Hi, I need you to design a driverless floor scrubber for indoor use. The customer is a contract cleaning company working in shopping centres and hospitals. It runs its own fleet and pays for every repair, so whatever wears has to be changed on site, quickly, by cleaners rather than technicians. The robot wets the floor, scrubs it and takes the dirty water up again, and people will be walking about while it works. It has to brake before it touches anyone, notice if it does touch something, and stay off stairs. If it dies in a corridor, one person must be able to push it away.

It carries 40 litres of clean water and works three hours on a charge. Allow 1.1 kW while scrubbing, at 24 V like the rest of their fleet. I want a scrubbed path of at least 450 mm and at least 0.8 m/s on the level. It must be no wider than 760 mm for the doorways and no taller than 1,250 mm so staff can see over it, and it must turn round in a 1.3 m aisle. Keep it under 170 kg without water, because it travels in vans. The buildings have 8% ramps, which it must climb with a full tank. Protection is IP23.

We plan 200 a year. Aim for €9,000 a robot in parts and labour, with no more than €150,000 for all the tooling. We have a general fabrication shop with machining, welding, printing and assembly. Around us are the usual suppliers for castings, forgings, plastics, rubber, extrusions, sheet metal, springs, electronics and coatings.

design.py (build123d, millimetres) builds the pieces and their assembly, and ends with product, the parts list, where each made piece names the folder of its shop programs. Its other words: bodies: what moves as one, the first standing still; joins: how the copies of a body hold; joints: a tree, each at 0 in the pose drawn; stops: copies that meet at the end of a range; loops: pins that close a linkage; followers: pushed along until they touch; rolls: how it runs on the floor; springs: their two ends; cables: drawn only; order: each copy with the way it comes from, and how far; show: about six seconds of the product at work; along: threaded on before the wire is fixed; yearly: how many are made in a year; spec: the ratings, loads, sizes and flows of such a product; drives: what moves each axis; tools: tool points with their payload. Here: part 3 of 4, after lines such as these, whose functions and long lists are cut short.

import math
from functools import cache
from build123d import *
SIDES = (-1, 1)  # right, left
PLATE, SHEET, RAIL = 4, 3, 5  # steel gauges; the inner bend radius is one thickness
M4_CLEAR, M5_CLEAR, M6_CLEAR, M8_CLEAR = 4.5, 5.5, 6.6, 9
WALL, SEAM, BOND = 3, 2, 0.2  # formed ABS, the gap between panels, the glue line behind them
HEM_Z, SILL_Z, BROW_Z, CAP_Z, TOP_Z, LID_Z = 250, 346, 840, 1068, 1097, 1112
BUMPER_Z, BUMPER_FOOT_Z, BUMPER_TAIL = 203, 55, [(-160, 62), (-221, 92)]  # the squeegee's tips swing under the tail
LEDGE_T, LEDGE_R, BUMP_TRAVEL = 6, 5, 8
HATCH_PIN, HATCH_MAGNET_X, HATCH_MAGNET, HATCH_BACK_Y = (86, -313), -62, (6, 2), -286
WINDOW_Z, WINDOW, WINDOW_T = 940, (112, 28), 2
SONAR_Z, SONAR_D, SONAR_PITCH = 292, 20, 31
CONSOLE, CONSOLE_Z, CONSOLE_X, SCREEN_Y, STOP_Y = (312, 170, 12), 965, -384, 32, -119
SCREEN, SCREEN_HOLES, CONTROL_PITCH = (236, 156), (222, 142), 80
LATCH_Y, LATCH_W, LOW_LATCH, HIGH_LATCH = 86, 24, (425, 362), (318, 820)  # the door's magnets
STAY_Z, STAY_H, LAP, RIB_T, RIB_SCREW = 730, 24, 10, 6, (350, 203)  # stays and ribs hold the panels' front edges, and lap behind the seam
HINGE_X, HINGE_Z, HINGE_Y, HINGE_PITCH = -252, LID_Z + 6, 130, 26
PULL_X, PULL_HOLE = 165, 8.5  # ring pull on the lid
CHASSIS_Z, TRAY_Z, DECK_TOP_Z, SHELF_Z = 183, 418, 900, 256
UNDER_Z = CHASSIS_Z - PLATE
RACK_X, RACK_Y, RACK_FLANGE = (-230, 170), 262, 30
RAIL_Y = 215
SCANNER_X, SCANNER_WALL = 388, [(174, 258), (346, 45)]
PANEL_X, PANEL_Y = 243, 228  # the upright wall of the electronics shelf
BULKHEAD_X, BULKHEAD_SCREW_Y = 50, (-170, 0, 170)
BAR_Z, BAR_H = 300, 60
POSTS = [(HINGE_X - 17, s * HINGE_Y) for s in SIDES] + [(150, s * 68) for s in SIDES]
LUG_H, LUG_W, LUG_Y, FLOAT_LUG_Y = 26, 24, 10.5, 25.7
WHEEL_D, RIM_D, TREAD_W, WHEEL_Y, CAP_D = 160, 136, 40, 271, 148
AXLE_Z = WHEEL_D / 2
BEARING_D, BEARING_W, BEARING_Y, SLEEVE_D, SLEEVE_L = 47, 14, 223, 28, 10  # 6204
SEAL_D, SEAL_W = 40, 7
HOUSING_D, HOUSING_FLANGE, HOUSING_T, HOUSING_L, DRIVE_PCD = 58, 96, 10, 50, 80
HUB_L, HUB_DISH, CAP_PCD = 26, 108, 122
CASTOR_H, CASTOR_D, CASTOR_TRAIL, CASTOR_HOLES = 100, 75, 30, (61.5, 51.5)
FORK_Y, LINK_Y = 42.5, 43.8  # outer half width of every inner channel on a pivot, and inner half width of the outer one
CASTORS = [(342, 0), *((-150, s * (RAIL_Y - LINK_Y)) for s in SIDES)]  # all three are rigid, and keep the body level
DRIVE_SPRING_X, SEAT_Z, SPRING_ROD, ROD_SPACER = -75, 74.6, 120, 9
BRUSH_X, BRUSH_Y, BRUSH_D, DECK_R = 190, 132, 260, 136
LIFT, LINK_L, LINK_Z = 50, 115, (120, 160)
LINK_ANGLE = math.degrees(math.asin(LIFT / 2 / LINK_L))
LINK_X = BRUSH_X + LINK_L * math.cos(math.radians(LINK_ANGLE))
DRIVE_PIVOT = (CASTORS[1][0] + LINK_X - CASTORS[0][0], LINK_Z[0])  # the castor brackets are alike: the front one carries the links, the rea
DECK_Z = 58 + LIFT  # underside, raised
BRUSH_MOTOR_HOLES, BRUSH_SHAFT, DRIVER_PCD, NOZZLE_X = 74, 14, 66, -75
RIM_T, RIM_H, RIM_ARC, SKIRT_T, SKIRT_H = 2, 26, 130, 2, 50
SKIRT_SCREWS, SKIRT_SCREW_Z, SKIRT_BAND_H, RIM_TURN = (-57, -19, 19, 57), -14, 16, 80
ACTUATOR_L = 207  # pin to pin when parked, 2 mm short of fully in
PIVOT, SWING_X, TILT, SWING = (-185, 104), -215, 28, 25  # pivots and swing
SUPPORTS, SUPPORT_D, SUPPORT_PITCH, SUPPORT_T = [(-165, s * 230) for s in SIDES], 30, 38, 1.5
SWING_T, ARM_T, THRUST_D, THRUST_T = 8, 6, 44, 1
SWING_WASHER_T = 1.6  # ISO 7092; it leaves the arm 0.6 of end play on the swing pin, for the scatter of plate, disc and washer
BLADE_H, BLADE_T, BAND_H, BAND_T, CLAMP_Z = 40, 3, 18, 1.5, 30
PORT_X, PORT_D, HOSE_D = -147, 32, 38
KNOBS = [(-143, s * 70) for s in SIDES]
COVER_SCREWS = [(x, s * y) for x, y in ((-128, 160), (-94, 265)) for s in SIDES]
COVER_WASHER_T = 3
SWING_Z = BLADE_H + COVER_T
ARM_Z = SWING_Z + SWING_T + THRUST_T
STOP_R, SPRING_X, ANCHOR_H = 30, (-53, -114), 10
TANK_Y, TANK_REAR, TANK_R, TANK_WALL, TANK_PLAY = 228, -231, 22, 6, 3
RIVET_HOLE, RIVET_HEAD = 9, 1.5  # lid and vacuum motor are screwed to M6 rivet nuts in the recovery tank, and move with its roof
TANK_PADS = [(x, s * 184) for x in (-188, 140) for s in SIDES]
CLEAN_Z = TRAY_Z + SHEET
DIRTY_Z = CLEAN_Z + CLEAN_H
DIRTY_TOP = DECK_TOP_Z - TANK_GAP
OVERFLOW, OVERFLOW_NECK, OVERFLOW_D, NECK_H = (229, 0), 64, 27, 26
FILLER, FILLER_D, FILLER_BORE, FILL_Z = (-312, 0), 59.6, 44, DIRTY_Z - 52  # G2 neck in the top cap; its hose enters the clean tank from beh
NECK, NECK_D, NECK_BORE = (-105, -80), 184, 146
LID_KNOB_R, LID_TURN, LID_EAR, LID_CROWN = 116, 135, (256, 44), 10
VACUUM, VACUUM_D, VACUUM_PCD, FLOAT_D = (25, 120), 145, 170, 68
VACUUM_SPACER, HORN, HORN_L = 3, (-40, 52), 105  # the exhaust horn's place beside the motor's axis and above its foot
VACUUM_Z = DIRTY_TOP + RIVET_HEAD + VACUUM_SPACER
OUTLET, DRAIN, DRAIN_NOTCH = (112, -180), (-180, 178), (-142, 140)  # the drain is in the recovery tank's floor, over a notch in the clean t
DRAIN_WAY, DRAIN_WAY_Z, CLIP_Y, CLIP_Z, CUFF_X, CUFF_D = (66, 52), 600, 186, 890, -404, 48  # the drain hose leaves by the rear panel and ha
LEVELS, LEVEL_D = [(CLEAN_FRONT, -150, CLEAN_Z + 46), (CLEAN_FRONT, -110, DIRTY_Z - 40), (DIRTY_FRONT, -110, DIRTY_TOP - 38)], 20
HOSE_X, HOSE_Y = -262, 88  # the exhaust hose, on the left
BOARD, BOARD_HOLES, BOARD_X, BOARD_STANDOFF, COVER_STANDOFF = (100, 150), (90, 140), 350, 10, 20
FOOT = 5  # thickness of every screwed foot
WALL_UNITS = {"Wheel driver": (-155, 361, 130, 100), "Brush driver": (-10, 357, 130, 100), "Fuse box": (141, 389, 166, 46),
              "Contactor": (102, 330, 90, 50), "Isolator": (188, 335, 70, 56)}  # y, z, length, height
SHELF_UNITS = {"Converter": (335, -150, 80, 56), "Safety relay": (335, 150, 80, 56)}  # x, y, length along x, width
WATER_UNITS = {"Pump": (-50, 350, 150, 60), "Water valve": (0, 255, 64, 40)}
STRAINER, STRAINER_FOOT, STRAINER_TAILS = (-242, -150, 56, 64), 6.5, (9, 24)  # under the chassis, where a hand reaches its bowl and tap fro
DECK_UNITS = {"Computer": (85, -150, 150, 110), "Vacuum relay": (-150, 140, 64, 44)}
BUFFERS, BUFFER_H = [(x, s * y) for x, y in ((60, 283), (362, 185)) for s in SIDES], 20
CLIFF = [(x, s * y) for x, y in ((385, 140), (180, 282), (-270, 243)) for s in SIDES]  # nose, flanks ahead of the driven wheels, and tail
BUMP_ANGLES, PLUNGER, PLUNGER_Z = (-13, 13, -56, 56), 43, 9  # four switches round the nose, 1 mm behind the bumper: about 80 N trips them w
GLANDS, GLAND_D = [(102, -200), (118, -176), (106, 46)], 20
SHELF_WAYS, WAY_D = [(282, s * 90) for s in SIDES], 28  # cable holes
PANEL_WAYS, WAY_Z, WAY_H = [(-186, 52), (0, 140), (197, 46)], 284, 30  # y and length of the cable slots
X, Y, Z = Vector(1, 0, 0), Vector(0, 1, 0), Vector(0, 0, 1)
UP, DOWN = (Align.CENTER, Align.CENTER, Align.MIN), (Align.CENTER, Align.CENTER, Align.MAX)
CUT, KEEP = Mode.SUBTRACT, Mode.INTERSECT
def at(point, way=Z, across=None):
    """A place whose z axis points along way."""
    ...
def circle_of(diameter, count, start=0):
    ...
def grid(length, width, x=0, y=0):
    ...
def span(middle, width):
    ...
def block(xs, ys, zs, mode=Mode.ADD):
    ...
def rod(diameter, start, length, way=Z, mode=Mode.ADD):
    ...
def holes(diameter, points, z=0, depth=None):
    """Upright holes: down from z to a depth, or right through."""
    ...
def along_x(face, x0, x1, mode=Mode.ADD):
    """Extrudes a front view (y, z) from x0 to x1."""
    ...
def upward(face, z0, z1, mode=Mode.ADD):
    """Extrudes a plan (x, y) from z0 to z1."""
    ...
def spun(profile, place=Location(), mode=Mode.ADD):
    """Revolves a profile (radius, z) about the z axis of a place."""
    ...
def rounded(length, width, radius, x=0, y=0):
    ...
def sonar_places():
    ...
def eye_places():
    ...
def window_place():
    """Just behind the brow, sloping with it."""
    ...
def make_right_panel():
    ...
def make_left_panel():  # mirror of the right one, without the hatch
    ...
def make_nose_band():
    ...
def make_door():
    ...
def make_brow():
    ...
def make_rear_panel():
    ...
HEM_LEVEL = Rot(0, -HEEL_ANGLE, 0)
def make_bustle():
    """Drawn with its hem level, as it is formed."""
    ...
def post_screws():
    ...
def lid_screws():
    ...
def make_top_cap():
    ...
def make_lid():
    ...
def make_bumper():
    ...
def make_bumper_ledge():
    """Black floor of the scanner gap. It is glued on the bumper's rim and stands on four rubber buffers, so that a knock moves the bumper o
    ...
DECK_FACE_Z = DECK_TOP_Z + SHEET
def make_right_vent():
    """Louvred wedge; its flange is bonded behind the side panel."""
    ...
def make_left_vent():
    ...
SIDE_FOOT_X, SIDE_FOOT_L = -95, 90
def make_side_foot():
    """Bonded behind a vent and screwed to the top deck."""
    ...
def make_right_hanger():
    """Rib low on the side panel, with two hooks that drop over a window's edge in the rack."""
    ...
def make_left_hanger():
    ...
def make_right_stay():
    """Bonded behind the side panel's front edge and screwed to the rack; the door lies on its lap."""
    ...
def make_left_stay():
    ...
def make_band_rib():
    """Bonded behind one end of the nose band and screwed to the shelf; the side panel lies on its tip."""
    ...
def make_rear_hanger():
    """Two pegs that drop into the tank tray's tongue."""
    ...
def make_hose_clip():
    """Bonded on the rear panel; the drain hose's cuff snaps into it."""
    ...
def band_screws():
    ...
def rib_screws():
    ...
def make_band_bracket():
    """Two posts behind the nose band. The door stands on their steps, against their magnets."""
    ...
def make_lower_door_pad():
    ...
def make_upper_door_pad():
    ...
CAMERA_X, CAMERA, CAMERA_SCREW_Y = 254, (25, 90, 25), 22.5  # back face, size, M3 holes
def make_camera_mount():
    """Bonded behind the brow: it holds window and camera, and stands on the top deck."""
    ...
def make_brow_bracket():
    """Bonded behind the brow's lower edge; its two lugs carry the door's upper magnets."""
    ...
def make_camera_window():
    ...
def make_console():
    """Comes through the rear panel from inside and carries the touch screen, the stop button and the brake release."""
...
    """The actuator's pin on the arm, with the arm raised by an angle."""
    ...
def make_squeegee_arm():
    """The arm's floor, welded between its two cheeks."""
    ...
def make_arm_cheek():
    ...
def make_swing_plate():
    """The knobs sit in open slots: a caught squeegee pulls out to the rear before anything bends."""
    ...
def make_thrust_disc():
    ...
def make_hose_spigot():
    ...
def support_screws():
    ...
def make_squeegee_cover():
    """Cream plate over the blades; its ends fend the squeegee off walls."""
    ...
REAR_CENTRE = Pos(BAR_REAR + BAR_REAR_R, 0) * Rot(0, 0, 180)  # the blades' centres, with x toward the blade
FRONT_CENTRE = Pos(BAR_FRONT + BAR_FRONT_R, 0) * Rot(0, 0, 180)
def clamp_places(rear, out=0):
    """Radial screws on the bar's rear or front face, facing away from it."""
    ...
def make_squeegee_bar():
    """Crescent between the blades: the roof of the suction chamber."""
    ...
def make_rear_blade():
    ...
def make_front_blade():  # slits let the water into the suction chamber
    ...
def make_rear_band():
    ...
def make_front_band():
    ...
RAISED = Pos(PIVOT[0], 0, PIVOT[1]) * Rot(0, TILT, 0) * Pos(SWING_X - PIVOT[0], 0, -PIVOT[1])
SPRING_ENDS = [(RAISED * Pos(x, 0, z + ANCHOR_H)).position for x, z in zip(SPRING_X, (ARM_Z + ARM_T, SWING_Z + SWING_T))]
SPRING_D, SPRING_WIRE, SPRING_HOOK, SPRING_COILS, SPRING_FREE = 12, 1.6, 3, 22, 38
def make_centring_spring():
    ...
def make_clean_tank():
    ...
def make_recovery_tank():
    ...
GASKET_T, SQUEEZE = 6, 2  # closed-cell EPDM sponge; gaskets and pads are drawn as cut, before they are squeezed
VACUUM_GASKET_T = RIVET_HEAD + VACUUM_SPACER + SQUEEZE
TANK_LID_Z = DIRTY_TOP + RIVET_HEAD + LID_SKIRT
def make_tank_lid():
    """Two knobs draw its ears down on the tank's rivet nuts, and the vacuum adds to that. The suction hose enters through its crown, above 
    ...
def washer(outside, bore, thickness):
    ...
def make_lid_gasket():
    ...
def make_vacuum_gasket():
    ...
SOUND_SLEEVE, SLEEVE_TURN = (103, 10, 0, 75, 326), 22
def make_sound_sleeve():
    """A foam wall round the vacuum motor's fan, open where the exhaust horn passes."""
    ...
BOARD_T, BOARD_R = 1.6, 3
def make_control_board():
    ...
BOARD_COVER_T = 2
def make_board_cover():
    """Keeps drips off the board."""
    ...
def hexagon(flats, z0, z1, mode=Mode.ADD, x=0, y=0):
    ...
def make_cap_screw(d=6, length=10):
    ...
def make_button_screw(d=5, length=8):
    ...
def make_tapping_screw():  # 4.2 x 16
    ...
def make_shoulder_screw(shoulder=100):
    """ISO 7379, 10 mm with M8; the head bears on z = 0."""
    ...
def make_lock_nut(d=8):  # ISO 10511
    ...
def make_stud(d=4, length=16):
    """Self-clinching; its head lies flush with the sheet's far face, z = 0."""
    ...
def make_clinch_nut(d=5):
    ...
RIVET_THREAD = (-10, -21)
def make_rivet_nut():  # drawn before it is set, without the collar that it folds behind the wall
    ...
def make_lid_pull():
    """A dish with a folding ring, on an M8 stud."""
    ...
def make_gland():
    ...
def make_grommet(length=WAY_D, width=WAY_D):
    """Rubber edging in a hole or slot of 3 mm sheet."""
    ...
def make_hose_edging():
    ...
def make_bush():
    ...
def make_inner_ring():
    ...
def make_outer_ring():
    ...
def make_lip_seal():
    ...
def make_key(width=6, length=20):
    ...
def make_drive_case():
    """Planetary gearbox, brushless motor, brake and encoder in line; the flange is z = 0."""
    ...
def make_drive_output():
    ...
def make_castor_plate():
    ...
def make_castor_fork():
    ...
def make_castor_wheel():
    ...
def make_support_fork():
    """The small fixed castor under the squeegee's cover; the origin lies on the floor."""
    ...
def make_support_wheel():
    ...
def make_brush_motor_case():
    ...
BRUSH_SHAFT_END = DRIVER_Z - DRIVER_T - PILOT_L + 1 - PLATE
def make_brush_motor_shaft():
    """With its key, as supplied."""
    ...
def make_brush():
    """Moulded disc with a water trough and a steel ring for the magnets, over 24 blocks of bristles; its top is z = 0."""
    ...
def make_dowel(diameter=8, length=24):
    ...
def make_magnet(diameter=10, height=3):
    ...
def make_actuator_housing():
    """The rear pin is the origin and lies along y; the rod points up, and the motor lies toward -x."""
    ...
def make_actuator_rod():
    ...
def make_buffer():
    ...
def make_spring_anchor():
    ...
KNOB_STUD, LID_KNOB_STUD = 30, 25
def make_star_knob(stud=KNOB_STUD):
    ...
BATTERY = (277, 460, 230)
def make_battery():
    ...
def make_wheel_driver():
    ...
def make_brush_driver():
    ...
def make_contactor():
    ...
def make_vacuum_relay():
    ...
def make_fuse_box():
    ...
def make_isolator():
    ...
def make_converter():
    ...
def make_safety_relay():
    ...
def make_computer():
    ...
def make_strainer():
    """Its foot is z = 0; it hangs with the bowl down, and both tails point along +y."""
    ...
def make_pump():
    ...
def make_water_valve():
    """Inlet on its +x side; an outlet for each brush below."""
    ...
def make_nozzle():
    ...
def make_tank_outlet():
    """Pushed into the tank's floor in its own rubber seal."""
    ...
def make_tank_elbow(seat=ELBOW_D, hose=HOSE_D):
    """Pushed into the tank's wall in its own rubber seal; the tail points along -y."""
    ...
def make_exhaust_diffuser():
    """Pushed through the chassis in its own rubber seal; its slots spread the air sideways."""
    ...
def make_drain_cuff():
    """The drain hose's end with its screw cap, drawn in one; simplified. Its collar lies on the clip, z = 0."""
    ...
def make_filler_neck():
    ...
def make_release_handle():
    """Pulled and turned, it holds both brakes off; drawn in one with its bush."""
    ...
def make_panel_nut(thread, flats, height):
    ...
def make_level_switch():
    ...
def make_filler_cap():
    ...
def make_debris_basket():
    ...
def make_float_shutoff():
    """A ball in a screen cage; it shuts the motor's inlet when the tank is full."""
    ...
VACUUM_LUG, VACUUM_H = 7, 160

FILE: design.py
def make_vacuum_motor():
    with BuildPart() as motor:
        spun([(19, 0), (VACUUM_D / 2, 0), (VACUUM_D / 2, 72, 5), (42, 76), (42, 92), (46, 92), (46, 118), (48, 118), (48, VACUUM_H, 6), (0, VACUUM_H), (0, 20), (19, 20)])
        for k in range(3):
            with Locations(Rot(0, 0, 120 * k) * Pos(VACUUM_PCD / 2 - 5, 0)):
                Box(28, 20, VACUUM_LUG, align=UP)
        holes(M6_CLEAR, circle_of(VACUUM_PCD, 3))
        rod(HOSE_D, (0, *HORN), HORN_L, -X)  # all the wet air leaves by this horn, apart from the cooling air
        rod(PORT_D, (0, *HORN), HORN_L, -X, CUT)
        with PolarLocations(28, 10), Locations((0, 0, VACUUM_H)):  # cooling air
            Box(22, 6, 6, mode=CUT)
        for s in SIDES:
            block(span(0, 22), (s * 40, s * 60), (120, 146))  # brush holders
    return motor.part


def make_scanner():
    with BuildPart() as scanner:
        upward(rounded(24, 86, 4), 0, FOOT)
        upward(rounded(60, 60, 8), 0, 32)
        spun([(0, 32), (27, 32), (24, 64), (26, 64), (26, 68, 2), (0, 68)])
        holes(M4_CLEAR, [(0, y) for _, y in scanner_screws()])
    return scanner.part


def make_depth_camera():
    depth, width, height = CAMERA
    with BuildPart() as camera:
        along_x(rounded(width, height, 12), 0, depth)
        for y in (-30, -12, 18, 32):
            rod(9, (depth, y, 0), 1, -X, CUT)
        for s in SIDES:
            rod(3, (0, s * CAMERA_SCREW_Y, 0), 5, X, CUT)
    return camera.part


BARB = [(SONAR_D / 2 + 0.6, -WALL - 0.6), (SONAR_D / 2, -WALL - 0.6)]  # catches behind the panel


def make_sonar():
    """A bezel and a ribbed rubber sleeve round the transducer's face."""
    with BuildPart() as sonar:
        spun([(0, -16), (7, -16), (7, -9), *BARB, (SONAR_D / 2, 0.05), (12, 0.05), (11.5, 1.2), (9.6, 1.2), (9.6, -2), (8.4, -2), (8.4, 0.8), (0, 0.8)])
    return sonar.part


def make_side_eye():
    with BuildPart() as eye:
        spun([(0, -12), (7, -12), *BARB, (SONAR_D / 2, 0.05), (12, 0.05), (11, 1.5), (0, 2)])
    return eye.part


def make_cliff_sensor():
    with BuildPart() as sensor:
        hexagon(17, -4, 0)
        rod(12, (0, 0, -30), 42)
    return sensor.part


def make_bump_switch():
    with BuildPart() as switch:
        block((-12, 0), (-20, 20), (0, FOOT))
        block((-16, 18), (-8, 8), (0, 17))
        spun([(0, 0), (3.5, 0), (3.5, PLUNGER - 18, 3), (0, PLUNGER - 18)], at((18, 0, PLUNGER_Z), X))
        holes(M4_CLEAR, [(-6, s * 14) for s in SIDES])
    return switch.part


def make_touch_screen():
    with BuildPart() as screen:
        upward(rounded(*SCREEN, 6), 0, 5)
        upward(rounded(SCREEN[0] - 32, SCREEN[1] - 38, 4, 0, 6), -22, 0)
        block(span(0, SCREEN[0] - 26), span(0, SCREEN[1] - 26), (4.4, 5), CUT)
        holes(M4_CLEAR, grid(*SCREEN_HOLES))
    return screen.part


def make_stop_button():
    with BuildPart() as button:
        spun([(0, -46), (10.5, -46), (10.5, -14), (11, -14), (11, 0), (14.8, 0), (14.8, 11), (9, 11), (9, 20), (20, 20), (20, 36, 6), (0, 39)])
    return button.part


def make_charge_socket():
    """Its contacts lie 18 mm deep in the insulator, out of reach of a finger, key or coin."""
    with BuildPart() as socket:
        spun([(0, -22), (12, -22), (12, 0), (15, 0), (15, 4), (11, 4), (11, 10), (0, 10)])
        holes(3.6, circle_of(11, 3), 10, 18)
    return socket.part


def make_key_switch():
    with BuildPart() as switch:
        spun([(0, -22), (9.5, -22), (9.5, 0), (12, 0), (11, 5), (0, 5)])
        block((-1, 1), (-4, 4), (-4, 5), CUT)
    return switch.part


HINGE_W = HINGE_PITCH + 18


def make_hinge_base():
    """Fixed leaf of a friction hinge; the pin is the y axis."""
    with BuildPart() as leaf:
        block((-26, -7), span(0, HINGE_W), (TOP_Z - HINGE_Z, -2))
        for s in SIDES:
            block((-8, 0), (s * 10.2, s * HINGE_W / 2), (-6, -2))
            rod(12, (0, s * 10.2, 0), HINGE_W / 2 - 10.2, s * Y)
        rod(5, (0, -11, 0), 22, Y)
        holes(M5_CLEAR, [(-17, s * HINGE_PITCH / 2) for s in SIDES])
        holes(10.5, [(-17, s * HINGE_PITCH / 2) for s in SIDES], 0, 9)
    return leaf.part


def make_hinge_leaf():
    """Its tab meets the fixed leaf when the lid stands upright."""
    low = LID_Z - HINGE_Z
    with BuildPart() as leaf:
        block((7, 44), span(0, HINGE_W), (low, low + 4))
        block((0, 8), (-10, 10), (low, low + 4))
        rod(12, (0, -10, 0), 20, Y)
        block((-2, 2), (-6, 6), (0, 13))
        rod(5.1, (0, -10, 0), 20, Y, CUT)
        holes(M5_CLEAR, [(34, s * HINGE_PITCH / 2) for s in SIDES])
    return leaf.part


@cache
def make_standoff(height=BOARD_STANDOFF):  # M3, male and female
    with BuildPart() as standoff:
        hexagon(5.5, 0, height)
        rod(3, (0, 0, 0), 6, -Z)
        holes(3, [(0, 0)], height, 6)
    return standoff.part


# ======== Places
def standing(points, z, way=Z):
    return [at((x, y, z), way) for x, y in points]


def pinned(x, z, length):
    """A pivot pin that comes from the left, and its nut."""
    return at((x, length / 2, z), Y), at((x, -length / 2, z), -Y)


def actuator_place(rear, front, motor):
    way = Vector(front[0] - rear[0], 0, front[1] - rear[1]).normalized()
    return at((rear[0], 0, rear[1]), way, way.cross(Y) * motor)


def axle_at(y):
    return [at((0, s * y, AXLE_Z), s * Y, X) for s in SIDES]


def wall_place(x, y, z):
    return at((x, y, z), X, Y)


LONG_PIN, LEVER_PIN, FLOAT_PIN, STUB_PIN, SWING_PIN = 100, 90, 60, 12.2, 10.2  # a shoulder is up to 0.25 over its nominal length
DECK = Pos(BRUSH_X, 0, DECK_Z)
BRUSH_AXES = [DECK * Pos(0, s * BRUSH_Y) for s in SIDES]
DRIVER_FACES = [p * Pos(0, 0, DRIVER_Z - DRIVER_T) for p in BRUSH_AXES]
LINK_PLACES = [Pos(LINK_X, 0, z) * Rot(0, LINK_ANGLE, 0) for z in LINK_Z]
DECK_EYE = (BRUSH_X, DECK_Z + DECK_PINS[1])
DECK_LUG = (BRUSH_X, DECK_EYE[1] + ACTUATOR_L)
ARM_EYE = lever_point(TILT)
ARM_LUG = (ARM_EYE[0] + math.sqrt(ACTUATOR_L ** 2 - (ARM_EYE[1] - UNDER_Z + LUG_H) ** 2), UNDER_Z - LUG_H)
DECK_ACTUATOR, ARM_ACTUATOR = actuator_place(DECK_LUG, DECK_EYE, 1), actuator_place(ARM_LUG, ARM_EYE, -1)
LONG_PINS = [(LINK_X, z) for z in LINK_Z] + [(BRUSH_X, DECK_Z + z) for z in DECK_PINS]
STUB_PINS = pinned(*PIVOT, LONG_PIN)[::-1]
PLATE_TOP = RAISED * Pos(0, 0, SWING_Z + SWING_T)
CASTOR_PLACES = standing(CASTORS, CASTOR_H)
DRIVE_PINS = [at((DRIVE_PIVOT[0], y, DRIVE_PIVOT[1]), s * Y, X) for s, (_, y) in zip(SIDES, CASTORS[1:])]
ROD_END = UNDER_Z - SPRING_ROD
SUPPORT_PLACES = [RAISED * p for p in standing(SUPPORTS, 0)]
INLET_PLACE = Pos(*NECK, TANK_LID_Z + LID_CROWN + WALL) * Rot(0, 0, -90)
ELBOW_PLACES = [INLET_PLACE, at((*DRAIN, DIRTY_Z), -Z, Y), at((TANK_REAR, FILLER[1], FILL_Z), -X, Y)]  # suction, drain, filler
RIM_PLACES = [p * Rot(0, 0, s * RIM_TURN) for p, s in zip(BRUSH_AXES, SIDES)]
SKIRT_PLACES = [p * Rot(0, 0, angle) * at((0, 0, SKIRT_SCREW_Z), X) for p in RIM_PLACES for angle in SKIRT_SCREWS]
BOARD_TOP = SHELF_Z + SHEET + BOARD_STANDOFF + BOARD_T
PANEL_FACE, WATER_FACE, SHELF_FACE = PANEL_X + SHEET, BULKHEAD_X + SHEET, SHELF_Z + SHEET
CONSOLE_FACE = at((CONSOLE_X, 0, CONSOLE_Z), -X, -Y)
HINGES = [Pos(HINGE_X, s * HINGE_Y, HINGE_Z) for s in SIDES]
LATCHES = [(x, s * LATCH_Y, z) for x, z in (LOW_LATCH, HIGH_LATCH) for s in SIDES]

if __name__ == "__main__":
    rail, castor_bracket, lug, rack_side, post = make_rail(), make_castor_bracket(), make_actuator_lug(), make_rack_side(), make_cap_post()
    drive_arm, drive_tube, drive_fork, spring_seat, drive_spring = make_drive_arm(), make_drive_tube(), make_drive_fork(), make_spring_seat(), make_drive_spring()
    float_lug, skirt_band, battery_pad, tank_pad, rivet_nut = make_float_lug(), make_skirt_band(), make_battery_pad(), make_tank_pad(), make_rivet_nut()

    drive_case, drive_output, housing, axle, sleeve, seal = make_drive_case(), make_drive_output(), make_bearing_housing(), make_axle(), make_sleeve(), make_lip_seal()
    inner_ring, outer_ring, hub, tyre, wheel_cap = make_inner_ring(), make_outer_ring(), make_wheel_hub(), make_tyre(), make_wheel_cap()
    castor_plate, castor_fork, castor_wheel, support_fork, support_wheel = make_castor_plate(), make_castor_fork(), make_castor_wheel(), make_support_fork(), make_support_wheel()
    link, bush, lock_nut, rim, skirt, nozzle = make_deck_link(), make_bush(), make_lock_nut(), make_deck_rim(), make_splash_skirt(), make_nozzle()
    brush_case, brush_shaft, driver, brush, dowel = make_brush_motor_case(), make_brush_motor_shaft(), make_brush_hub(), make_brush(), make_dowel()
    actuator, actuator_rod, anchor, knob, buffer = make_actuator_housing(), make_actuator_rod(), make_spring_anchor(), make_star_knob(), make_buffer()
    elbow, level_switch, sonar, eye, cliff, bump_switch = make_tank_elbow(), make_level_switch(), make_sonar(), make_side_eye(), make_cliff_sensor(), make_bump_switch()
    hinge_base, hinge_leaf, nut_plate, standoff, tapping_screw = make_hinge_base(), make_hinge_leaf(), make_lid_nut_plate(), make_standoff(), make_tapping_screw()
    band_rib, side_foot, rear_foot, console_hanger = make_band_rib(), make_side_foot(), make_rear_foot(), make_console_hanger()
    cheek, lid_knob, axle_washer, hub_washer = make_arm_cheek(), make_star_knob(LID_KNOB_STUD), washer(30, 8.4, 4), washer(20, 6.4, 3)
    bearings = axle_at(BEARING_Y) + axle_at(BEARING_Y + BEARING_W + SLEEVE_L)
    assembly = Compound(children=[
        Location((0, 0, UNDER_Z)) * make_chassis(),  # Chassis-1
        *[at((0, y, 0), -Y, X) * rail for y in (-RAIL_Y, RAIL_Y + RAIL)],  # Rail
        *[Location((x, y, 0)) * castor_bracket for x, y in CASTORS],  # Castor bracket
        Location() * make_squeegee_hanger(),  # Squeegee hanger-1
        *[at((ARM_LUG[0], y, ARM_LUG[1]), -Y, X) * lug for y in (-FLOAT_LUG_Y, FLOAT_LUG_Y + PLATE)],  # Actuator lug
        *[at((DECK_LUG[0], y, DECK_LUG[1]), -Y, X) * float_lug for y in (-FLOAT_LUG_Y, FLOAT_LUG_Y + PLATE)],  # Float lug
        *[Location((RACK_MID, s * RACK_Y, 0), (0, 0, 90 - 90 * s)) * rack_side for s in SIDES],  # Rack side
        Location() * make_tank_tray(),  # Tank tray-1
        Location() * make_scanner_wall(),  # Scanner wall-1
        Location() * make_electronics_shelf(),  # Electronics shelf-1
        Location() * make_top_deck(),  # Top deck-1
        *[Location((x, y, DECK_FACE_Z)) * post for x, y in POSTS],  # Cap post
        *[p * make_cap_screw(6, 10) for p in standing(top_deck_screws(), DECK_FACE_Z)],  # Top deck screw
        *[p * make_clinch_nut(6) for p in standing(top_deck_screws(), DECK_TOP_Z - SHEET, -Z)],  # Top deck nut

        *[at((0, y, 0), -Y, X) * drive_arm for y in (-RAIL_Y, RAIL_Y + RAIL)],  # Drive arm
        *[at((DRIVE_TUBE_X, y, DRIVE_TUBE_Z), -Y, X) * drive_tube for _, y in CASTORS[1:]],  # Drive tube
        *[at((0, y, 0), -Y, X) * drive_fork for y in (2 * LINK_Y + RAIL - RAIL_Y, RAIL_Y - 2 * LINK_Y)],  # Drive fork
        *[Location((x, y, SEAT_Z), (0, 0, 90 - 90 * s)) * spring_seat for s, (x, y) in zip(SIDES, spring_rods())],  # Spring seat
        *[p * at((0, 0, s * LINK_Y), -s * Z) * bush for p in DRIVE_PINS for s in SIDES],  # Drive bush
        *[p * Pos(0, 0, LONG_PIN / 2) * make_shoulder_screw(LONG_PIN) for p in DRIVE_PINS],  # Drive pin
        *[p * at((0, 0, -LONG_PIN / 2), -Z) * lock_nut for p in DRIVE_PINS],  # Drive pin nut
        *[p * drive_spring for p in standing(spring_rods(), SEAT_Z + RAIL)],  # Drive spring
        *[p * make_shoulder_screw(SPRING_ROD) for p in standing(spring_rods(), ROD_END, -Z)],  # Spring rod
        *[p * washer(20, 10.5, ROD_SPACER) for p in standing(spring_rods(), ROD_END)],  # Spring rod spacer
        *[p * make_panel_nut(8, 13, 4) for p in standing(spring_rods(), CHASSIS_Z + SHEET)],  # Spring rod lock nut
        *[p * drive_case for p in axle_at(RAIL_Y)],  # Wheel gearmotor
        *[p * drive_output for p in axle_at(RAIL_Y)],  # Wheel gearmotor output
        *[p * housing for p in axle_at(RAIL_Y + RAIL)],  # Bearing housing
        *[p * Pos(*q) * make_cap_screw(6, 25) for p in axle_at(RAIL_Y + RAIL + HOUSING_T) for q in circle_of(DRIVE_PCD, 4, 45)],  # Housing screw
        *[p * inner_ring for p in bearings],  # Wheel bearing inner ring
        *[p * outer_ring for p in bearings],  # Wheel bearing outer ring
        *[p * Pos(0, 0, BEARING_W) * sleeve for p in bearings],  # Sleeve
        *[p * seal for p in axle_at(RAIL_Y + RAIL + HOUSING_L - SEAL_W)],  # Lip seal
        *[p * axle for p in axle_at(BEARING_Y)],  # Axle
        *[p * key_place(*KEYWAYS[0]) * make_key(6, 20) for p in axle_at(BEARING_Y)],  # Wheel key
        *[p * key_place(*KEYWAYS[1]) * make_key(5, 16) for p in axle_at(BEARING_Y)],  # Drive key
        *[p * hub for p in axle_at(WHEEL_Y)],  # Wheel hub
        *[p * tyre for p in axle_at(WHEEL_Y)],  # Tyre
        *[p * axle_washer for p in axle_at(WHEEL_Y + HUB_L)],  # Axle washer
        *[p * make_cap_screw(8, 20) for p in axle_at(WHEEL_Y + HUB_L + 4)],  # Thread-locked axle screw
        *[p * wheel_cap for p in axle_at(WHEEL_Y + TREAD_W)],  # Wheel cap
        *[p * Pos(*q) * make_button_screw(4, 10) for p in axle_at(WHEEL_Y + TREAD_W + 2.5) for q in circle_of(CAP_PCD, 3, 30)],  # Wheel cap screw
        *[p * castor_plate for p in CASTOR_PLACES],  # Castor plate
        *[p * castor_fork for p in CASTOR_PLACES],  # Castor fork
        *[p * castor_wheel for p in CASTOR_PLACES],  # Castor wheel
        *[p * q * make_cap_screw(6, 12) for p in CASTOR_PLACES for q in standing(grid(*CASTOR_HOLES), -2.5, -Z)],  # Castor screw
        *[p * q * make_clinch_nut(6) for p in CASTOR_PLACES for q in standing(grid(*CASTOR_HOLES), PLATE)],  # Castor nut

        DECK * make_deck_plate(),  # Deck plate-1
        DECK * make_deck_tower(),  # Deck tower-1
        *[p * rim for p in RIM_PLACES],  # Deck rim
        *[p * skirt for p in RIM_PLACES],  # Splash skirt
        *[p * skirt_band for p in RIM_PLACES],  # Skirt band
        *[p * Pos(0, 0, DECK_R + SKIRT_T + BAND_T) * make_button_screw(5, 12) for p in SKIRT_PLACES],  # Skirt screw
        *[p * at((0, 0, DECK_R - RIM_T - 0.08), -Z) * make_lock_nut(5) for p in SKIRT_PLACES],  # Skirt nut
        *[p * Pos(NOZZLE_X, 0, PLATE) * nozzle for p in BRUSH_AXES],  # Water nozzle
        *[p * Pos(0, 0, PLATE) * brush_case for p in BRUSH_AXES],  # Brush gearmotor
        *[p * Pos(0, 0, PLATE) * brush_shaft for p in BRUSH_AXES],  # Brush gearmotor shaft
        *[DECK * p * make_cap_screw(6, 20) for p in standing(brush_motor_screws(), PLATE + 8)],  # Brush motor screw
        *[DECK * p * make_lock_nut(6) for p in standing(brush_motor_screws(), 0, -Z)],  # Brush motor nut
        *[p * Pos(0, 0, DRIVER_Z) * driver for p in BRUSH_AXES],  # Brush hub
        *[p * Pos(*q, -DRIVER_T) * dowel for p in DRIVER_FACES for q in circle_of(DRIVER_PCD, 3)],  # Brush dowel
        *[p * Pos(*q) * make_magnet(*BRUSH_MAGNET) for p in DRIVER_FACES for q in circle_of(DRIVER_PCD, 3, 60)],  # Brush magnet
        *[p * at((0, 0, -PILOT_L), -Z) * hub_washer for p in DRIVER_FACES],  # Brush hub washer
        *[p * at((0, 0, -PILOT_L - 3), -Z) * make_cap_screw(6, 16) for p in DRIVER_FACES],  # Thread-locked hub screw
        *[p * brush for p in DRIVER_FACES],  # Brush
        *[p * link for p in LINK_PLACES],  # Deck link
        *[at((x, s * LINK_Y, z), -s * Y) * bush for x, z in LONG_PINS + [PIVOT] for s in SIDES],  # Pivot bush
        *[pinned(*p, LONG_PIN)[0] * make_shoulder_screw(LONG_PIN) for p in LONG_PINS],  # Long pin
        *[pinned(*p, LONG_PIN)[1] * lock_nut for p in LONG_PINS],  # Long pin nut
        *[pinned(*p, FLOAT_PIN)[0] * make_shoulder_screw(FLOAT_PIN) for p in (DECK_LUG, ARM_LUG)],  # Float pin
        *[pinned(*p, FLOAT_PIN)[1] * lock_nut for p in (DECK_LUG, ARM_LUG)],  # Float pin nut
        *[q * washer(16, 10.2, 15) for p in (DECK_LUG, ARM_LUG) for q in pinned(*p, 2 * LUG_Y)],  # Float spacer
        *[p * actuator for p in (DECK_ACTUATOR, ARM_ACTUATOR)],  # Lift actuator
        *[p * actuator_rod for p in (DECK_ACTUATOR, ARM_ACTUATOR)],  # Lift actuator rod

        RAISED * make_squeegee_arm(),  # Squeegee arm-1
        *[RAISED * at((0, y, 0), -Y, X) * cheek for y in (PLATE - FORK_Y, FORK_Y)],  # Arm cheek
        RAISED * Pos(0, 0, ARM_Z + ARM_T) * bush,  # Swing bush-1
        PLATE_TOP * make_thrust_disc(),  # Thrust disc-1
        PLATE_TOP * Pos(0, 0, SWING_PIN - SWING_WASHER_T) * washer(18, 10.5, SWING_WASHER_T),  # Swing pin washer-1
        PLATE_TOP * Pos(0, 0, SWING_PIN) * make_shoulder_screw(SWING_PIN),  # Swing pin-1
        RAISED * at((0, 0, SWING_Z), -Z) * make_panel_nut(8, 13, 4),  # Swing pin lock nut-1
        *[p * make_shoulder_screw(STUB_PIN) for p in STUB_PINS],  # Stub pin
        *[p * at((0, 0, -STUB_PIN), -Z) * lock_nut for p in STUB_PINS],  # Stub pin nut
        pinned(*ARM_EYE, LEVER_PIN)[0] * make_shoulder_screw(LEVER_PIN),  # Lever pin-1
        pinned(*ARM_EYE, LEVER_PIN)[1] * lock_nut,  # Lever pin nut-1
        *[p * washer(20, 10.5, 2) for p in pinned(*ARM_EYE, 2 * FORK_Y)],  # Lever pin washer
        RAISED * Pos(0, 0, SWING_Z) * make_swing_plate(),  # Swing plate-1
        PLATE_TOP * Pos(PORT_X, 0) * make_hose_spigot(),  # Hose spigot-1
        PLATE_TOP * Pos(-STOP_R, 0) * make_cap_screw(6, 10),  # Swing stop screw-1
        *[Pos(p) * Rot(0, TILT, 0) * Pos(0, 0, -ANCHOR_H) * anchor for p in SPRING_ENDS],  # Spring anchor
        at(SPRING_ENDS[0], SPRING_ENDS[1] - SPRING_ENDS[0]) * Pos(0, 0, SPRING_HOOK) * make_centring_spring(),  # Centring spring-1
        *[PLATE_TOP * Pos(*p) * knob for p in KNOBS],  # Star knob
        RAISED * Pos(0, 0, BLADE_H) * make_squeegee_cover(),  # Squeegee cover-1
        RAISED * make_squeegee_bar(),  # Squeegee bar-1
        *[RAISED * p * washer(17, 6.4, COVER_WASHER_T) for p in standing(COVER_SCREWS, SWING_Z)],  # Cover washer
        *[RAISED * p * make_button_screw(6, 25) for p in standing(COVER_SCREWS, SWING_Z + COVER_WASHER_T)],  # Cover screw
        RAISED * REAR_CENTRE * make_rear_blade(),  # Rear blade-1
        RAISED * FRONT_CENTRE * make_front_blade(),  # Front blade-1
        RAISED * REAR_CENTRE * make_rear_band(),  # Rear band-1
        RAISED * FRONT_CENTRE * make_front_band(),  # Front band-1
        *[RAISED * p * make_button_screw(5, 12) for rear in (True, False) for p in clamp_places(rear, BLADE_T + BAND_T)],  # Band screw
        *[p * support_fork for p in SUPPORT_PLACES],  # Support fork
        *[p * support_wheel for p in SUPPORT_PLACES],  # Support wheel
        *[RAISED * p * make_button_screw(6, 25) for p in standing(support_screws(), SWING_Z)],  # Support screw
        *[RAISED * p * make_lock_nut(6) for p in standing(support_screws(), BLADE_H - SUPPORT_T, -Z)],  # Support nut

        Location() * make_bulkhead(),  # Bulkhead-1
        *[at((BULKHEAD_X + 19, y, UNDER_Z), -Z) * make_cap_screw(6, 12) for y in BULKHEAD_SCREW_Y],  # Bulkhead screw
        *[Location((BULKHEAD_X + 19, y, CHASSIS_Z + SHEET)) * make_clinch_nut(6) for y in BULKHEAD_SCREW_Y],  # Bulkhead nut
        wall_place(WATER_FACE, *WATER_UNITS["Pump"][:2]) * make_pump(),  # Pump-1
        wall_place(WATER_FACE, *WATER_UNITS["Water valve"][:2]) * make_water_valve(),  # Water valve-1
        *[wall_place(BULKHEAD_X, *p) * make_stud() for p in studs_of(WATER_UNITS)],  # Water unit stud
        *[wall_place(WATER_FACE + FOOT, *p) * make_lock_nut(4) for p in studs_of(WATER_UNITS)],  # Water unit nut
        at((*STRAINER[:2], UNDER_Z), -Z, X) * make_strainer(),  # Strainer-1
        *[p * make_cap_screw(4, 10) for p in standing(strainer_screws(), UNDER_Z - STRAINER_FOOT, -Z)],  # Strainer screw
        Location((BULKHEAD_X - BATTERY[0] / 2, 0, CHASSIS_Z)) * make_battery(),  # Battery-1
        at((RACK_X[0], 0, BAR_Z), -X, Y) * make_battery_bar(),  # Battery bar-1
        *[at((RACK_X[0], s * PAD_Y, BAR_Z), X, Y) * battery_pad for s in SIDES],  # Battery pad
        *[at((RACK_X[0] - PLATE, s * RACK_SCREW_Y, BAR_Z), -X) * make_cap_screw(6, 12) for s in SIDES],  # Battery bar screw
        *[at((RACK_X[0] + SHEET, s * RACK_SCREW_Y, BAR_Z), X) * make_clinch_nut(6) for s in SIDES],  # Battery bar nut
        Location((0, 0, CLEAN_Z)) * make_clean_tank(),  # Clean tank-1
        Location((*OUTLET, CLEAN_Z)) * make_tank_outlet(),  # Tank outlet-1
        Location((*OVERFLOW, DIRTY_Z + NECK_H), (0, 0, 180)) * make_tank_elbow(OVERFLOW_D, 19),  # Overflow elbow-1
        Location((0, 0, DIRTY_Z)) * make_recovery_tank(),  # Recovery tank-1
        *[p * elbow for p in ELBOW_PLACES],  # Tank elbow
        *[p * tank_pad for p in standing(TANK_PADS, DECK_TOP_Z, -Z)],  # Tank pad
        *[at(p, X) * level_switch for p in LEVELS],  # Level switch
        Location((HOSE_X, HOSE_Y, CHASSIS_Z)) * make_exhaust_diffuser(),  # Exhaust diffuser-1
        Location((*NECK, DIRTY_TOP + NECK_H)) * make_debris_basket(),  # Debris basket-1
        Location((*NECK, DIRTY_TOP + NECK_H - SQUEEZE)) * make_lid_gasket(),  # Lid gasket-1
        Location((*NECK, TANK_LID_Z), (0, 0, LID_TURN)) * make_tank_lid(),  # Tank lid-1
        *[p * lid_knob for p in standing(lid_knobs(), DIRTY_TOP + RIVET_HEAD + WALL)],  # Tank lid knob
        Location((*VACUUM, DIRTY_TOP)) * make_float_shutoff(),  # Float shut-off-1
        Location((*VACUUM, VACUUM_Z - VACUUM_GASKET_T)) * make_vacuum_gasket(),  # Vacuum gasket-1
        Location((*VACUUM, VACUUM_Z)) * make_vacuum_motor(),  # Vacuum motor-1
        *[p * rivet_nut for p in standing(vacuum_screws() + lid_knobs(), DIRTY_TOP)],  # Tank rivet nut
        *[p * washer(17, 6.4, VACUUM_SPACER) for p in standing(vacuum_screws(), DIRTY_TOP + RIVET_HEAD)],  # Vacuum motor spacer
        *[p * washer(12, 6.4, 0.5) for p in standing(vacuum_screws(), VACUUM_Z + VACUUM_LUG)],  # Vacuum motor washer
        *[p * make_cap_screw(6, 30) for p in standing(vacuum_screws(), VACUUM_Z + VACUUM_LUG + 0.5)],  # Vacuum motor screw
        Location((*VACUUM, DECK_FACE_Z), (0, 0, SLEEVE_TURN)) * make_sound_sleeve(),  # Sound sleeve-1

        wall_place(PANEL_FACE, *WALL_UNITS["Wheel driver"][:2]) * make_wheel_driver(),  # Wheel driver-1
        wall_place(PANEL_FACE, *WALL_UNITS["Brush driver"][:2]) * make_brush_driver(),  # Brush driver-1
        wall_place(PANEL_FACE, *WALL_UNITS["Contactor"][:2]) * make_contactor(),  # Contactor-1
        wall_place(PANEL_FACE, *WALL_UNITS["Fuse box"][:2]) * make_fuse_box(),  # Fuse box-1
        wall_place(PANEL_FACE, *WALL_UNITS["Isolator"][:2]) * make_isolator(),  # Isolator-1
        *[wall_place(PANEL_X, *p) * make_stud() for p in studs_of(WALL_UNITS)],  # Wall unit stud
        *[wall_place(PANEL_FACE + FOOT, *p) * make_lock_nut(4) for p in studs_of(WALL_UNITS)],  # Wall unit nut
        Location((*SHELF_UNITS["Converter"][:2], SHELF_FACE), (0, 0, 180)) * make_converter(),  # Converter-1
        Location((*SHELF_UNITS["Safety relay"][:2], SHELF_FACE)) * make_safety_relay(),  # Safety relay-1
        *[p * make_stud() for p in standing(studs_of(SHELF_UNITS), SHELF_Z)],  # Shelf unit stud
        *[p * make_lock_nut(4) for p in standing(studs_of(SHELF_UNITS), SHELF_FACE + FOOT)],  # Shelf unit nut
        *[p * standoff for p in standing(grid(*BOARD_HOLES, BOARD_X), SHELF_FACE)],  # Board standoff
        Location((BOARD_X, 0, SHELF_FACE + BOARD_STANDOFF)) * make_control_board(),  # Control board-1
        *[p * make_standoff(COVER_STANDOFF) for p in standing(grid(*BOARD_HOLES, BOARD_X), BOARD_TOP)],  # Cover standoff
        Location((BOARD_X, 0, BOARD_TOP + COVER_STANDOFF)) * make_board_cover(),  # Board cover-1
        *[p * make_cap_screw(3, 6) for p in standing(grid(*BOARD_HOLES, BOARD_X), BOARD_TOP + COVER_STANDOFF + BOARD_COVER_T)],  # Board screw
        Location((*DECK_UNITS["Computer"][:2], DECK_FACE_Z), (0, 0, 180)) * make_computer(),  # Computer-1
        Location((*DECK_UNITS["Vacuum relay"][:2], DECK_FACE_Z), (0, 0, 180)) * make_vacuum_relay(),  # Vacuum relay-1
        *[p * make_stud() for p in standing(studs_of(DECK_UNITS), DECK_TOP_Z)],  # Deck unit stud
        *[p * make_lock_nut(4) for p in standing(studs_of(DECK_UNITS), DECK_FACE_Z + FOOT)],  # Deck unit nut
        Location((SCANNER_X, 0, CHASSIS_Z)) * make_scanner(),  # Laser scanner-1
        *[p * bump_switch for p in bump_switch_places()],  # Bumper switch
        *[p * make_cap_screw(4, 10) for p in standing(scanner_screws() + bump_switch_screws(), CHASSIS_Z + FOOT)],  # Sensor screw
        *[p * make_gland() for p in standing(GLANDS, CHASSIS_Z)],  # Cable gland
        *[p * make_grommet() for p in standing(SHELF_WAYS, SHELF_Z)],  # Grommet
        wall_place(PANEL_X, PANEL_WAYS[0][0], WAY_Z) * make_grommet(PANEL_WAYS[0][1], WAY_H),  # Right slot edging-1
        wall_place(PANEL_X, PANEL_WAYS[1][0], WAY_Z) * make_grommet(PANEL_WAYS[1][1], WAY_H),  # Middle slot edging-1
        wall_place(PANEL_X, PANEL_WAYS[2][0], WAY_Z) * make_grommet(PANEL_WAYS[2][1], WAY_H),  # Left slot edging-1
        *[p * cliff for p in standing(CLIFF, UNDER_Z)],  # Cliff sensor

        *[p * buffer for p in standing(BUFFERS, CHASSIS_Z)],  # Bumper buffer
        *[p * make_button_screw(6, 10) for p in standing(BUFFERS, UNDER_Z, -Z)],  # Buffer screw
        *[p * washer(17, 6.4, COVER_WASHER_T) for p in standing(BUFFERS, BUMPER_Z + LEDGE_T)],  # Ledge washer
        *[p * make_button_screw(6, 16) for p in standing(BUFFERS, BUMPER_Z + LEDGE_T + COVER_WASHER_T)],  # Ledge screw
        Location() * make_bumper(),  # Bumper-1
        Location((0, 0, BUMPER_Z)) * make_bumper_ledge(),  # Bumper ledge-1
        HEM_LEVEL.inverse() * make_bustle(),  # Bustle-1
        Location() * make_right_bustle_bracket(),  # Right bustle bracket-1
        Location() * make_left_bustle_bracket(),  # Left bustle bracket-1
        Location() * make_right_panel(),  # Right panel-1
        Location() * make_left_panel(),  # Left panel-1
        Location() * make_right_vent(),  # Right vent-1
        Location() * make_left_vent(),  # Left vent-1
        *[p * side_foot for p in (Location(), Location((2 * SIDE_FOOT_X, 0, 0), (0, 0, 180)))],  # Side foot
        Location() * make_right_hanger(),  # Right hanger-1
        Location() * make_left_hanger(),  # Left hanger-1
        Location() * make_right_stay(),  # Right stay-1
        Location() * make_left_stay(),  # Left stay-1
        *[at((RACK_X[1] + FOOT, s * RACK_SCREW_Y, STAY_Z), X) * washer(15, 5.3, 2) for s in SIDES],  # Stay washer
        *[at((RACK_X[1] + FOOT + 2, s * RACK_SCREW_Y, STAY_Z), X) * make_cap_screw(5, 16) for s in SIDES],  # Stay screw
        *[at((RACK_X[1] - SHEET, s * RACK_SCREW_Y, STAY_Z), -X) * make_clinch_nut() for s in SIDES],  # Stay nut
        Location() * make_socket_box(),  # Socket box-1
        Location() * make_hatch(),  # Hatch-1
        Location((*HATCH_PIN, HATCH_MID - 30)) * make_dowel(3, 60),  # Hatch pin-1
        *[at((HATCH_MAGNET_X, HATCH_PIN[1], HATCH_MID), s * Y) * make_magnet(*HATCH_MAGNET) for s in SIDES],  # Hatch magnet
        at((SOCKET_X, HATCH_BACK_Y - 3, HATCH_MID), -Y) * make_charge_socket(),  # Charge socket-1
        at((SOCKET_X, HATCH_BACK_Y, HATCH_MID), Y) * make_panel_nut(24, 30, 5),  # Charge socket nut-1
        at((KEY_X, HATCH_BACK_Y - 3, HATCH_MID), -Y) * make_key_switch(),  # Key switch-1
        at((KEY_X, HATCH_BACK_Y, HATCH_MID), Y) * make_panel_nut(19, 22, 4),  # Key switch nut-1
        Location() * make_rear_panel(),  # Rear panel-1
        Location() * make_rear_hanger(),  # Rear hanger-1
        Location() * make_hose_edging(),  # Drain hose edging-1
        Location() * make_hose_clip(),  # Hose clip-1
        Location((CUFF_X, CLIP_Y, CLIP_Z + 15)) * make_drain_cuff(),  # Drain cuff-1
        *[Location((0, y, 0)) * rear_foot for _, y in REAR_FOOT_SCREWS],  # Rear foot
        Location() * make_console(),  # Console-1
        *[Location((0, y, 0)) * console_hanger for _, y in POSTS[:2]],  # Console hanger
        CONSOLE_FACE * Pos(-SCREEN_Y, 0) * make_touch_screen(),  # Touch screen-1
        *[CONSOLE_FACE * p * tapping_screw for p in standing(grid(*SCREEN_HOLES, -SCREEN_Y), 5)],  # Screen screw
        CONSOLE_FACE * Pos(-STOP_Y, CONTROL_PITCH / 2) * make_stop_button(),  # Emergency stop button-1
        CONSOLE_FACE * at((-STOP_Y, CONTROL_PITCH / 2, -WALL), -Z) * make_panel_nut(22, 27, 6),  # Stop button nut-1
        CONSOLE_FACE * Pos(-STOP_Y, -CONTROL_PITCH / 2) * make_release_handle(),  # Brake release handle-1
        CONSOLE_FACE * at((-STOP_Y, -CONTROL_PITCH / 2, -WALL), -Z) * make_panel_nut(10, 16, 5),  # Brake release nut-1
        Location() * make_nose_band(),  # Nose band-1
        Location() * make_band_bracket(),  # Band bracket-1
        *[p * band_rib for p in (Location((0, 0, SHELF_FACE + RIB_T), (180, 0, 0)), Location((0, 0, SHELF_FACE)))],  # Band rib
        *[p * make_cap_screw(5, 12) for p in standing(rib_screws(), SHELF_FACE + RIB_T)],  # Rib screw
        *[p * make_clinch_nut() for p in standing(rib_screws(), SHELF_Z, -Z)],  # Rib nut
        *[p * sonar for p in sonar_places()],  # Ultrasonic sensor
        *[p * eye for p in eye_places()],  # Infrared sensor
        Location() * make_brow(),  # Brow-1
        Location() * make_camera_mount(),  # Camera mount-1
        Location() * make_brow_bracket(),  # Brow bracket-1
        window_place() * make_camera_window(),  # Camera window-1
        Location((CAMERA_X, 0, WINDOW_Z)) * make_depth_camera(),  # Depth camera-1
        *[at((CAMERA_X - FOOT, s * CAMERA_SCREW_Y, WINDOW_Z), -X) * make_cap_screw(3, 8) for s in SIDES],  # Camera screw

        *[p * make_cap_screw(5, 12) for p in standing(BUSTLE_SCREWS, CHASSIS_Z + FOOT)],  # Bustle screw
        *[p * make_cap_screw(5, 10) for p in standing(band_screws(), SHELF_FACE + FOOT) + standing(deck_panel_screws(), DECK_FACE_Z + FOOT)],  # Panel screw
        *[p * make_clinch_nut() for p in standing(BUSTLE_SCREWS, UNDER_Z, -Z)],  # Bustle nut
        *[p * make_clinch_nut() for p in standing(band_screws(), SHELF_Z, -Z) + standing(deck_panel_screws(), DECK_TOP_Z, -Z)],  # Panel nut
        Location() * make_door(),  # Door-1
        Location() * make_lower_door_pad(),  # Lower door pad-1
        Location() * make_upper_door_pad(),  # Upper door pad-1
        *[at(p, s * X) * make_magnet() for s in SIDES for p in LATCHES],  # Door magnet
        Location() * make_top_cap(),  # Top cap-1
        Location((*FILLER, TOP_Z)) * make_filler_neck(),  # Filler neck-1
        at((*FILLER, TOP_Z - WALL), -Z, Y) * make_panel_nut(FILLER_D, 70, 9),  # Filler nut-1
        Location((*FILLER, TOP_Z + 4)) * make_filler_cap(),  # Filler cap-1
        *[p * hinge_base for p in HINGES],  # Hinge base
        *[p * hinge_leaf for p in HINGES],  # Hinge leaf
        *[p * make_button_screw(5, 20) for p in standing(post_screws()[:4], HINGE_Z - 9)],  # Hinge screw
        *[p * make_button_screw(5, 12) for p in standing(post_screws()[4:], TOP_Z)],  # Cap screw
        Location() * make_lid(),  # Lid-1
        *[Location((HINGE_X + 34, s * HINGE_Y, LID_Z - WALL - RAIL)) * nut_plate for s in SIDES],  # Lid nut plate
        *[p * make_button_screw(5, 12) for p in standing(lid_screws(), LID_Z + 4)],  # Lid screw
        Location((PULL_X, 0, LID_Z)) * make_lid_pull(),  # Lid pull-1
        at((PULL_X, 0, LID_Z - WALL), -Z) * make_panel_nut(8, 13, 4),  # Lid pull nut-1
    ])


# ======== The product
WHITE, BLACK, CREAM, FRAME_PAINT = "white plastic", "black plastic", "#f3eedc plastic", "black paint"


def made(material, finish, *names):
    return {name: {"folder": name.lower().replace(" ", "_"), "material": material, "finish": finish} for name in names}


def standard(kind, *names):
    rustless = {"material": "stainless steel 304", "finish": "stainless steel"} if kind.startswith(("ISO", "TAPPING")) else {}
    return {name: {"bought": kind, **rustless} for name in names}


def unit(kind, material, finish, grams, *threads):
    return {"bought": kind, "material": material, "finish": finish, "grams": grams, **({"threads": list(threads)} if threads else {})}


def thread(d, pitch, start, end, male=False):
    return {"male": male, "d": d, "pitch": pitch, "from": list(start), "to": list(end)}


def axial(d, pitch, z0, z1, male=False):
    return thread(d, pitch, (0, 0, z0), (0, 0, z1), male)


def shoulder_screw(length, grams):
    return unit(f"stainless socket shoulder screw 10 x {length:.0f}, M8, A2", "stainless steel 304", "stainless steel", grams, axial(8, 1.25, -length, -length - 13, True))


WHEEL_DRIVE = "brushless gear motor 24 V 200 W, 25:1, 120 rpm, 13 N m, hollow output, with 1 N m spring brake, its hand lever and lever microswitch, Hall sensors and 1024-line encoder, IP65"
BRUSH_DRIVE = "brushless gear motor 24 V 200 W, 15:1, 200 rpm, 8 N m, with Hall sensors and shaft seal, IP65"
ACTUATOR = "electric linear actuator 24 V, 750 N, 10 mm/s, stroke 75, self-locking, with potentiometer and end switches, IP65"
CASTOR = "swivel castor, top plate 77 x 67, 75 x 25 polyurethane, 80 kg"
SUPPORT = "fixed castor, top plate 52 x 17, 30 x 12 polyurethane, 20 kg, stainless"
BRUSH = "disc scrubbing brush 260 mm, polypropylene bristles, steel ring for magnets"
HINGE = "offset torque hinge 44 wide, 1 N m, with stop at 90 degrees"

PIECES = {
    **made("ABS", WHITE, "Right panel", "Left panel", "Nose band", "Door", "Brow", "Rear panel", "Bustle", "Top cap"),
    **made("ABS", "#3c3c40 plastic", "Lid"),
    **made("ABS", "#1d1c1b plastic", "Bumper", "Bumper ledge"),
    **made("ABS", BLACK, "Right vent", "Left vent", "Wheel cap", "Console", "Tank lid", "Camera mount", "Board cover", "Band rib", "Hose clip"),
    **made("acetal (POM)", WHITE, "Thrust disc"),
    **made("ABS", WHITE, "Right hanger", "Left hanger", "Side foot", "Rear foot", "Band bracket", "Brow bracket", "Right bustle bracket", "Left bustle bracket", "Right stay", "Left stay",
           "Lower door pad", "Upper door pad", "Console hanger"),
    **made("PA12", WHITE, "Hatch", "Socket box", "Rear hanger"),
    **made("acrylic", BLACK, "Camera window"),
    **made("mild steel S235", FRAME_PAINT, "Chassis", "Rail", "Castor bracket", "Squeegee hanger", "Actuator lug", "Float lug", "Rack side", "Tank tray", "Scanner wall",
           "Electronics shelf", "Top deck", "Cap post", "Bulkhead", "Battery bar", "Drive arm", "Drive tube", "Drive fork", "Spring seat"),
    **made("spring steel", "zinc steel", "Drive spring"),
    **made("stainless steel 304", "stainless steel", "Deck plate", "Deck tower", "Deck rim", "Deck link", "Squeegee arm", "Arm cheek", "Swing plate", "Hose spigot", "Rear band", "Front band",
           "Skirt band", "Lid nut plate", "Centring spring", "Sleeve"),
    **made("stainless steel 303", "stainless steel", "Axle"),
    **made("aluminium 6061-T6", "aluminium", "Bearing housing", "Wheel hub", "Brush hub", "Squeegee bar"),
    **made("PP", CREAM, "Squeegee cover"),
    **made("rubber NR", "#efe6cc rubber", "Rear blade", "Front blade"),
    **made("rubber NBR", "#6b6a66 rubber", "Tyre"),
    **made("rubber EPDM", "black rubber", "Splash skirt"),
    **made("foam", "black foam", "Lid gasket", "Vacuum gasket", "Battery pad", "Tank pad"),
    **made("foam", "dark grey foam", "Sound sleeve"),
    **made("HDPE", "#d9dcd8 plastic", "Clean tank"),
    **made("HDPE", "#55585c plastic", "Recovery tank"),
    **made("FR4", "green", "Control board"),
    **standard("ISO4762 M3x6", "Board screw"),
    **standard("ISO4762 M3x8", "Camera screw"),
    **standard("ISO4762 M4x10", "Sensor screw", "Strainer screw"),
    **standard("ISO4762 M5x10", "Panel screw"),
    **standard("ISO4762 M5x12", "Bustle screw", "Rib screw"),
    **standard("ISO4762 M6x10", "Top deck screw", "Swing stop screw"),
    **standard("ISO4762 M6x12", "Bulkhead screw", "Battery bar screw", "Castor screw"),
    **standard("ISO4762 M5x16", "Stay screw"),
    **standard("ISO4762 M6x16", "Thread-locked hub screw"),
    **standard("ISO4762 M6x20", "Brush motor screw"),
    **standard("ISO4762 M6x30", "Vacuum motor screw"),
    **standard("STUD M4x16", "Water unit stud", "Wall unit stud", "Shelf unit stud", "Deck unit stud"),
    **standard("CLINCH M5", "Panel nut", "Bustle nut", "Rib nut", "Stay nut"),
    **standard("CLINCH M6", "Top deck nut", "Bulkhead nut", "Battery bar nut", "Castor nut"),
    **standard("ISO10511 M4", "Water unit nut", "Wall unit nut", "Shelf unit nut", "Deck unit nut"),
    **standard("ISO7040 M5", "Skirt nut"),
    **standard("ISO7040 M6", "Brush motor nut", "Support nut"),
    **standard("ISO4035 M8", "Swing pin lock nut", "Lid pull nut", "Spring rod lock nut"),
    **standard("ISO4762 M6x25", "Housing screw"),
    **standard("ISO4762 M8x20", "Thread-locked axle screw"),
    **standard("ISO7380 M4x10", "Wheel cap screw"),
    **standard("ISO7380 M5x12", "Band screw", "Skirt screw", "Cap screw", "Lid screw"),
    **standard("ISO7380 M5x20", "Hinge screw"),
    **standard("ISO7380 M6x10", "Buffer screw"),
    **standard("ISO7380 M6x16", "Ledge screw"),
    **standard("ISO7380 M6x25", "Cover screw", "Support screw"),
    **standard("TAPPING 4.2x16", "Screen screw"),
    **standard("ISO7040 M8", "Long pin nut", "Lever pin nut", "Float pin nut", "Stub pin nut", "Drive pin nut"),
    **standard("DIN137 M6", "Vacuum motor washer"),
    **standard("ISO7089 M10", "Lever pin washer"),
    **standard("BEARING 6204", "Wheel bearing inner ring", "Wheel bearing outer ring"),
    **standard("ISO2338 8x24", "Brush dowel"),
    **standard("ISO2338 3x60", "Hatch pin"),
    **standard("MAGNET 15x5", "Brush magnet"),
    **standard("MAGNET 10x3", "Door magnet"),
    **standard("MAGNET 6x2", "Hatch magnet"),
    **dict.fromkeys(("Long pin", "Drive pin"), shoulder_screw(LONG_PIN, 76)),
    "Spring rod": shoulder_screw(SPRING_ROD, 88),
    "Float pin": shoulder_screw(FLOAT_PIN, 51),
    "Swing pin": shoulder_screw(SWING_PIN, 21),
    "Float spacer": unit("spacer 16 x 10.2 x 15, acetal", "acetal", WHITE, 2.5),
    "Spring rod spacer": unit("spacer 20 x 10.5 x 9, acetal", "acetal", WHITE, 2.9),
    "Tank rivet nut": unit("closed-end blind rivet nut M6, flat head with seal, wall 4.5 to 6.5, stainless", "stainless steel 304", "stainless steel", 7, axial(6, 1, *RIVET_THREAD)),
    "Lid pull": unit("flat ring pull 44 mm, M8 stud", "zinc die-cast", "black powder coated", 22, axial(8, 1.25, 0, -10, True)),
    "Lever pin": shoulder_screw(LEVER_PIN, 70),
    "Stub pin": shoulder_screw(STUB_PIN, 22),
    **dict.fromkeys(("Pivot bush", "Swing bush", "Drive bush"), unit("flanged plain bush 10 x 12 x 7, flange 18, plastic", "filled pa6 with solid lubricant", "dark grey plastic", 0.6)),
    "Wheel key": unit("parallel key DIN6885 A 6 x 6 x 20, steel C45", "steel C45", "bright steel", 5.3),
    "Drive key": unit("parallel key DIN6885 A 5 x 5 x 16, steel C45", "steel C45", "bright steel", 2.9),
    "Lip seal": unit("rotary shaft seal 28 x 40 x 7, type A, nbr", "rubber", "black rubber", 10),
    "Axle washer": unit("shaft end washer 8.4 x 30 x 4, stainless", "stainless steel 304", "stainless steel", 20),
    "Brush hub washer": unit("shaft end washer 6.4 x 20 x 3, stainless", "stainless steel 304", "stainless steel", 6.7),
    **dict.fromkeys(("Cover washer", "Ledge washer", "Vacuum motor spacer"), unit("thick washer DIN 7349 M6, stainless", "stainless steel 304", "stainless steel", 4.6)),
    "Swing pin washer": unit("small washer ISO 7092 M10, 10.5 x 18 x 1.6, stainless", "stainless steel 304", "stainless steel", 2.1),
    "Stay washer": unit("thick washer DIN 7349 M5, stainless", "stainless steel 304", "stainless steel", 2.4),
    "Wheel gearmotor": unit(WHEEL_DRIVE, "aluminium and steel", "dark grey paint", 4400, *(thread(6, 1, (x, y, 0), (x, y, -14)) for x, y in circle_of(DRIVE_PCD, 4, 45))),
    "Wheel gearmotor output": unit(WHEEL_DRIVE, "steel", "bright steel", 150),
    "Brush gearmotor": unit(BRUSH_DRIVE, "aluminium and steel", "aluminium", 3400),
    "Brush gearmotor shaft": unit(BRUSH_DRIVE, "stainless steel", "stainless steel", 200, axial(6, 1, BRUSH_SHAFT_END, BRUSH_SHAFT_END + 18)),
    "Brush": unit(BRUSH, "PP with steel ring", "#55585c plastic", 900),
    "Lift actuator": unit(ACTUATOR, "aluminium and zinc", "aluminium", 760),
    "Lift actuator rod": unit(ACTUATOR, "aluminium with a plastic bush", "aluminium", 140),
    "Support fork": unit(SUPPORT, "stainless steel 304", "stainless steel", 25),
    "Support wheel": unit(SUPPORT, "rubber", "grey", 10),
    "Castor plate": unit(CASTOR, "zinc steel", "zinc steel", 200),
    "Castor fork": unit(CASTOR, "zinc steel", "zinc steel", 130),
    "Castor wheel": unit(CASTOR, "rubber", "grey", 90),
    "Cable gland": unit("nylon gland M20x1.5 with split seal, clamps 6 to 13 mm", "pa6", BLACK, 12, axial(GLAND_D, 1.5, 0, -9, True)),
    "Grommet": unit("rubber grommet for a 28 mm hole in 3 mm sheet", "rubber EPDM", "black rubber", 1.8),
    **{f"{name} slot edging": unit("grommet strip for 3 mm sheet, cut to length", "rubber EPDM", "black rubber", round(0.04 * (length + WAY_H - 8), 1))
       for name, (_, length) in zip(("Right", "Middle", "Left"), PANEL_WAYS)},
    "Drain hose edging": unit("grommet strip for 3 mm sheet, cut to length", "rubber EPDM", "black rubber", 4.2),
    "Spring anchor": unit("spring anchor stud M5, grooved, stainless", "stainless steel 303", "stainless steel", 4, axial(5, 0.8, 0, -ARM_T, True)),
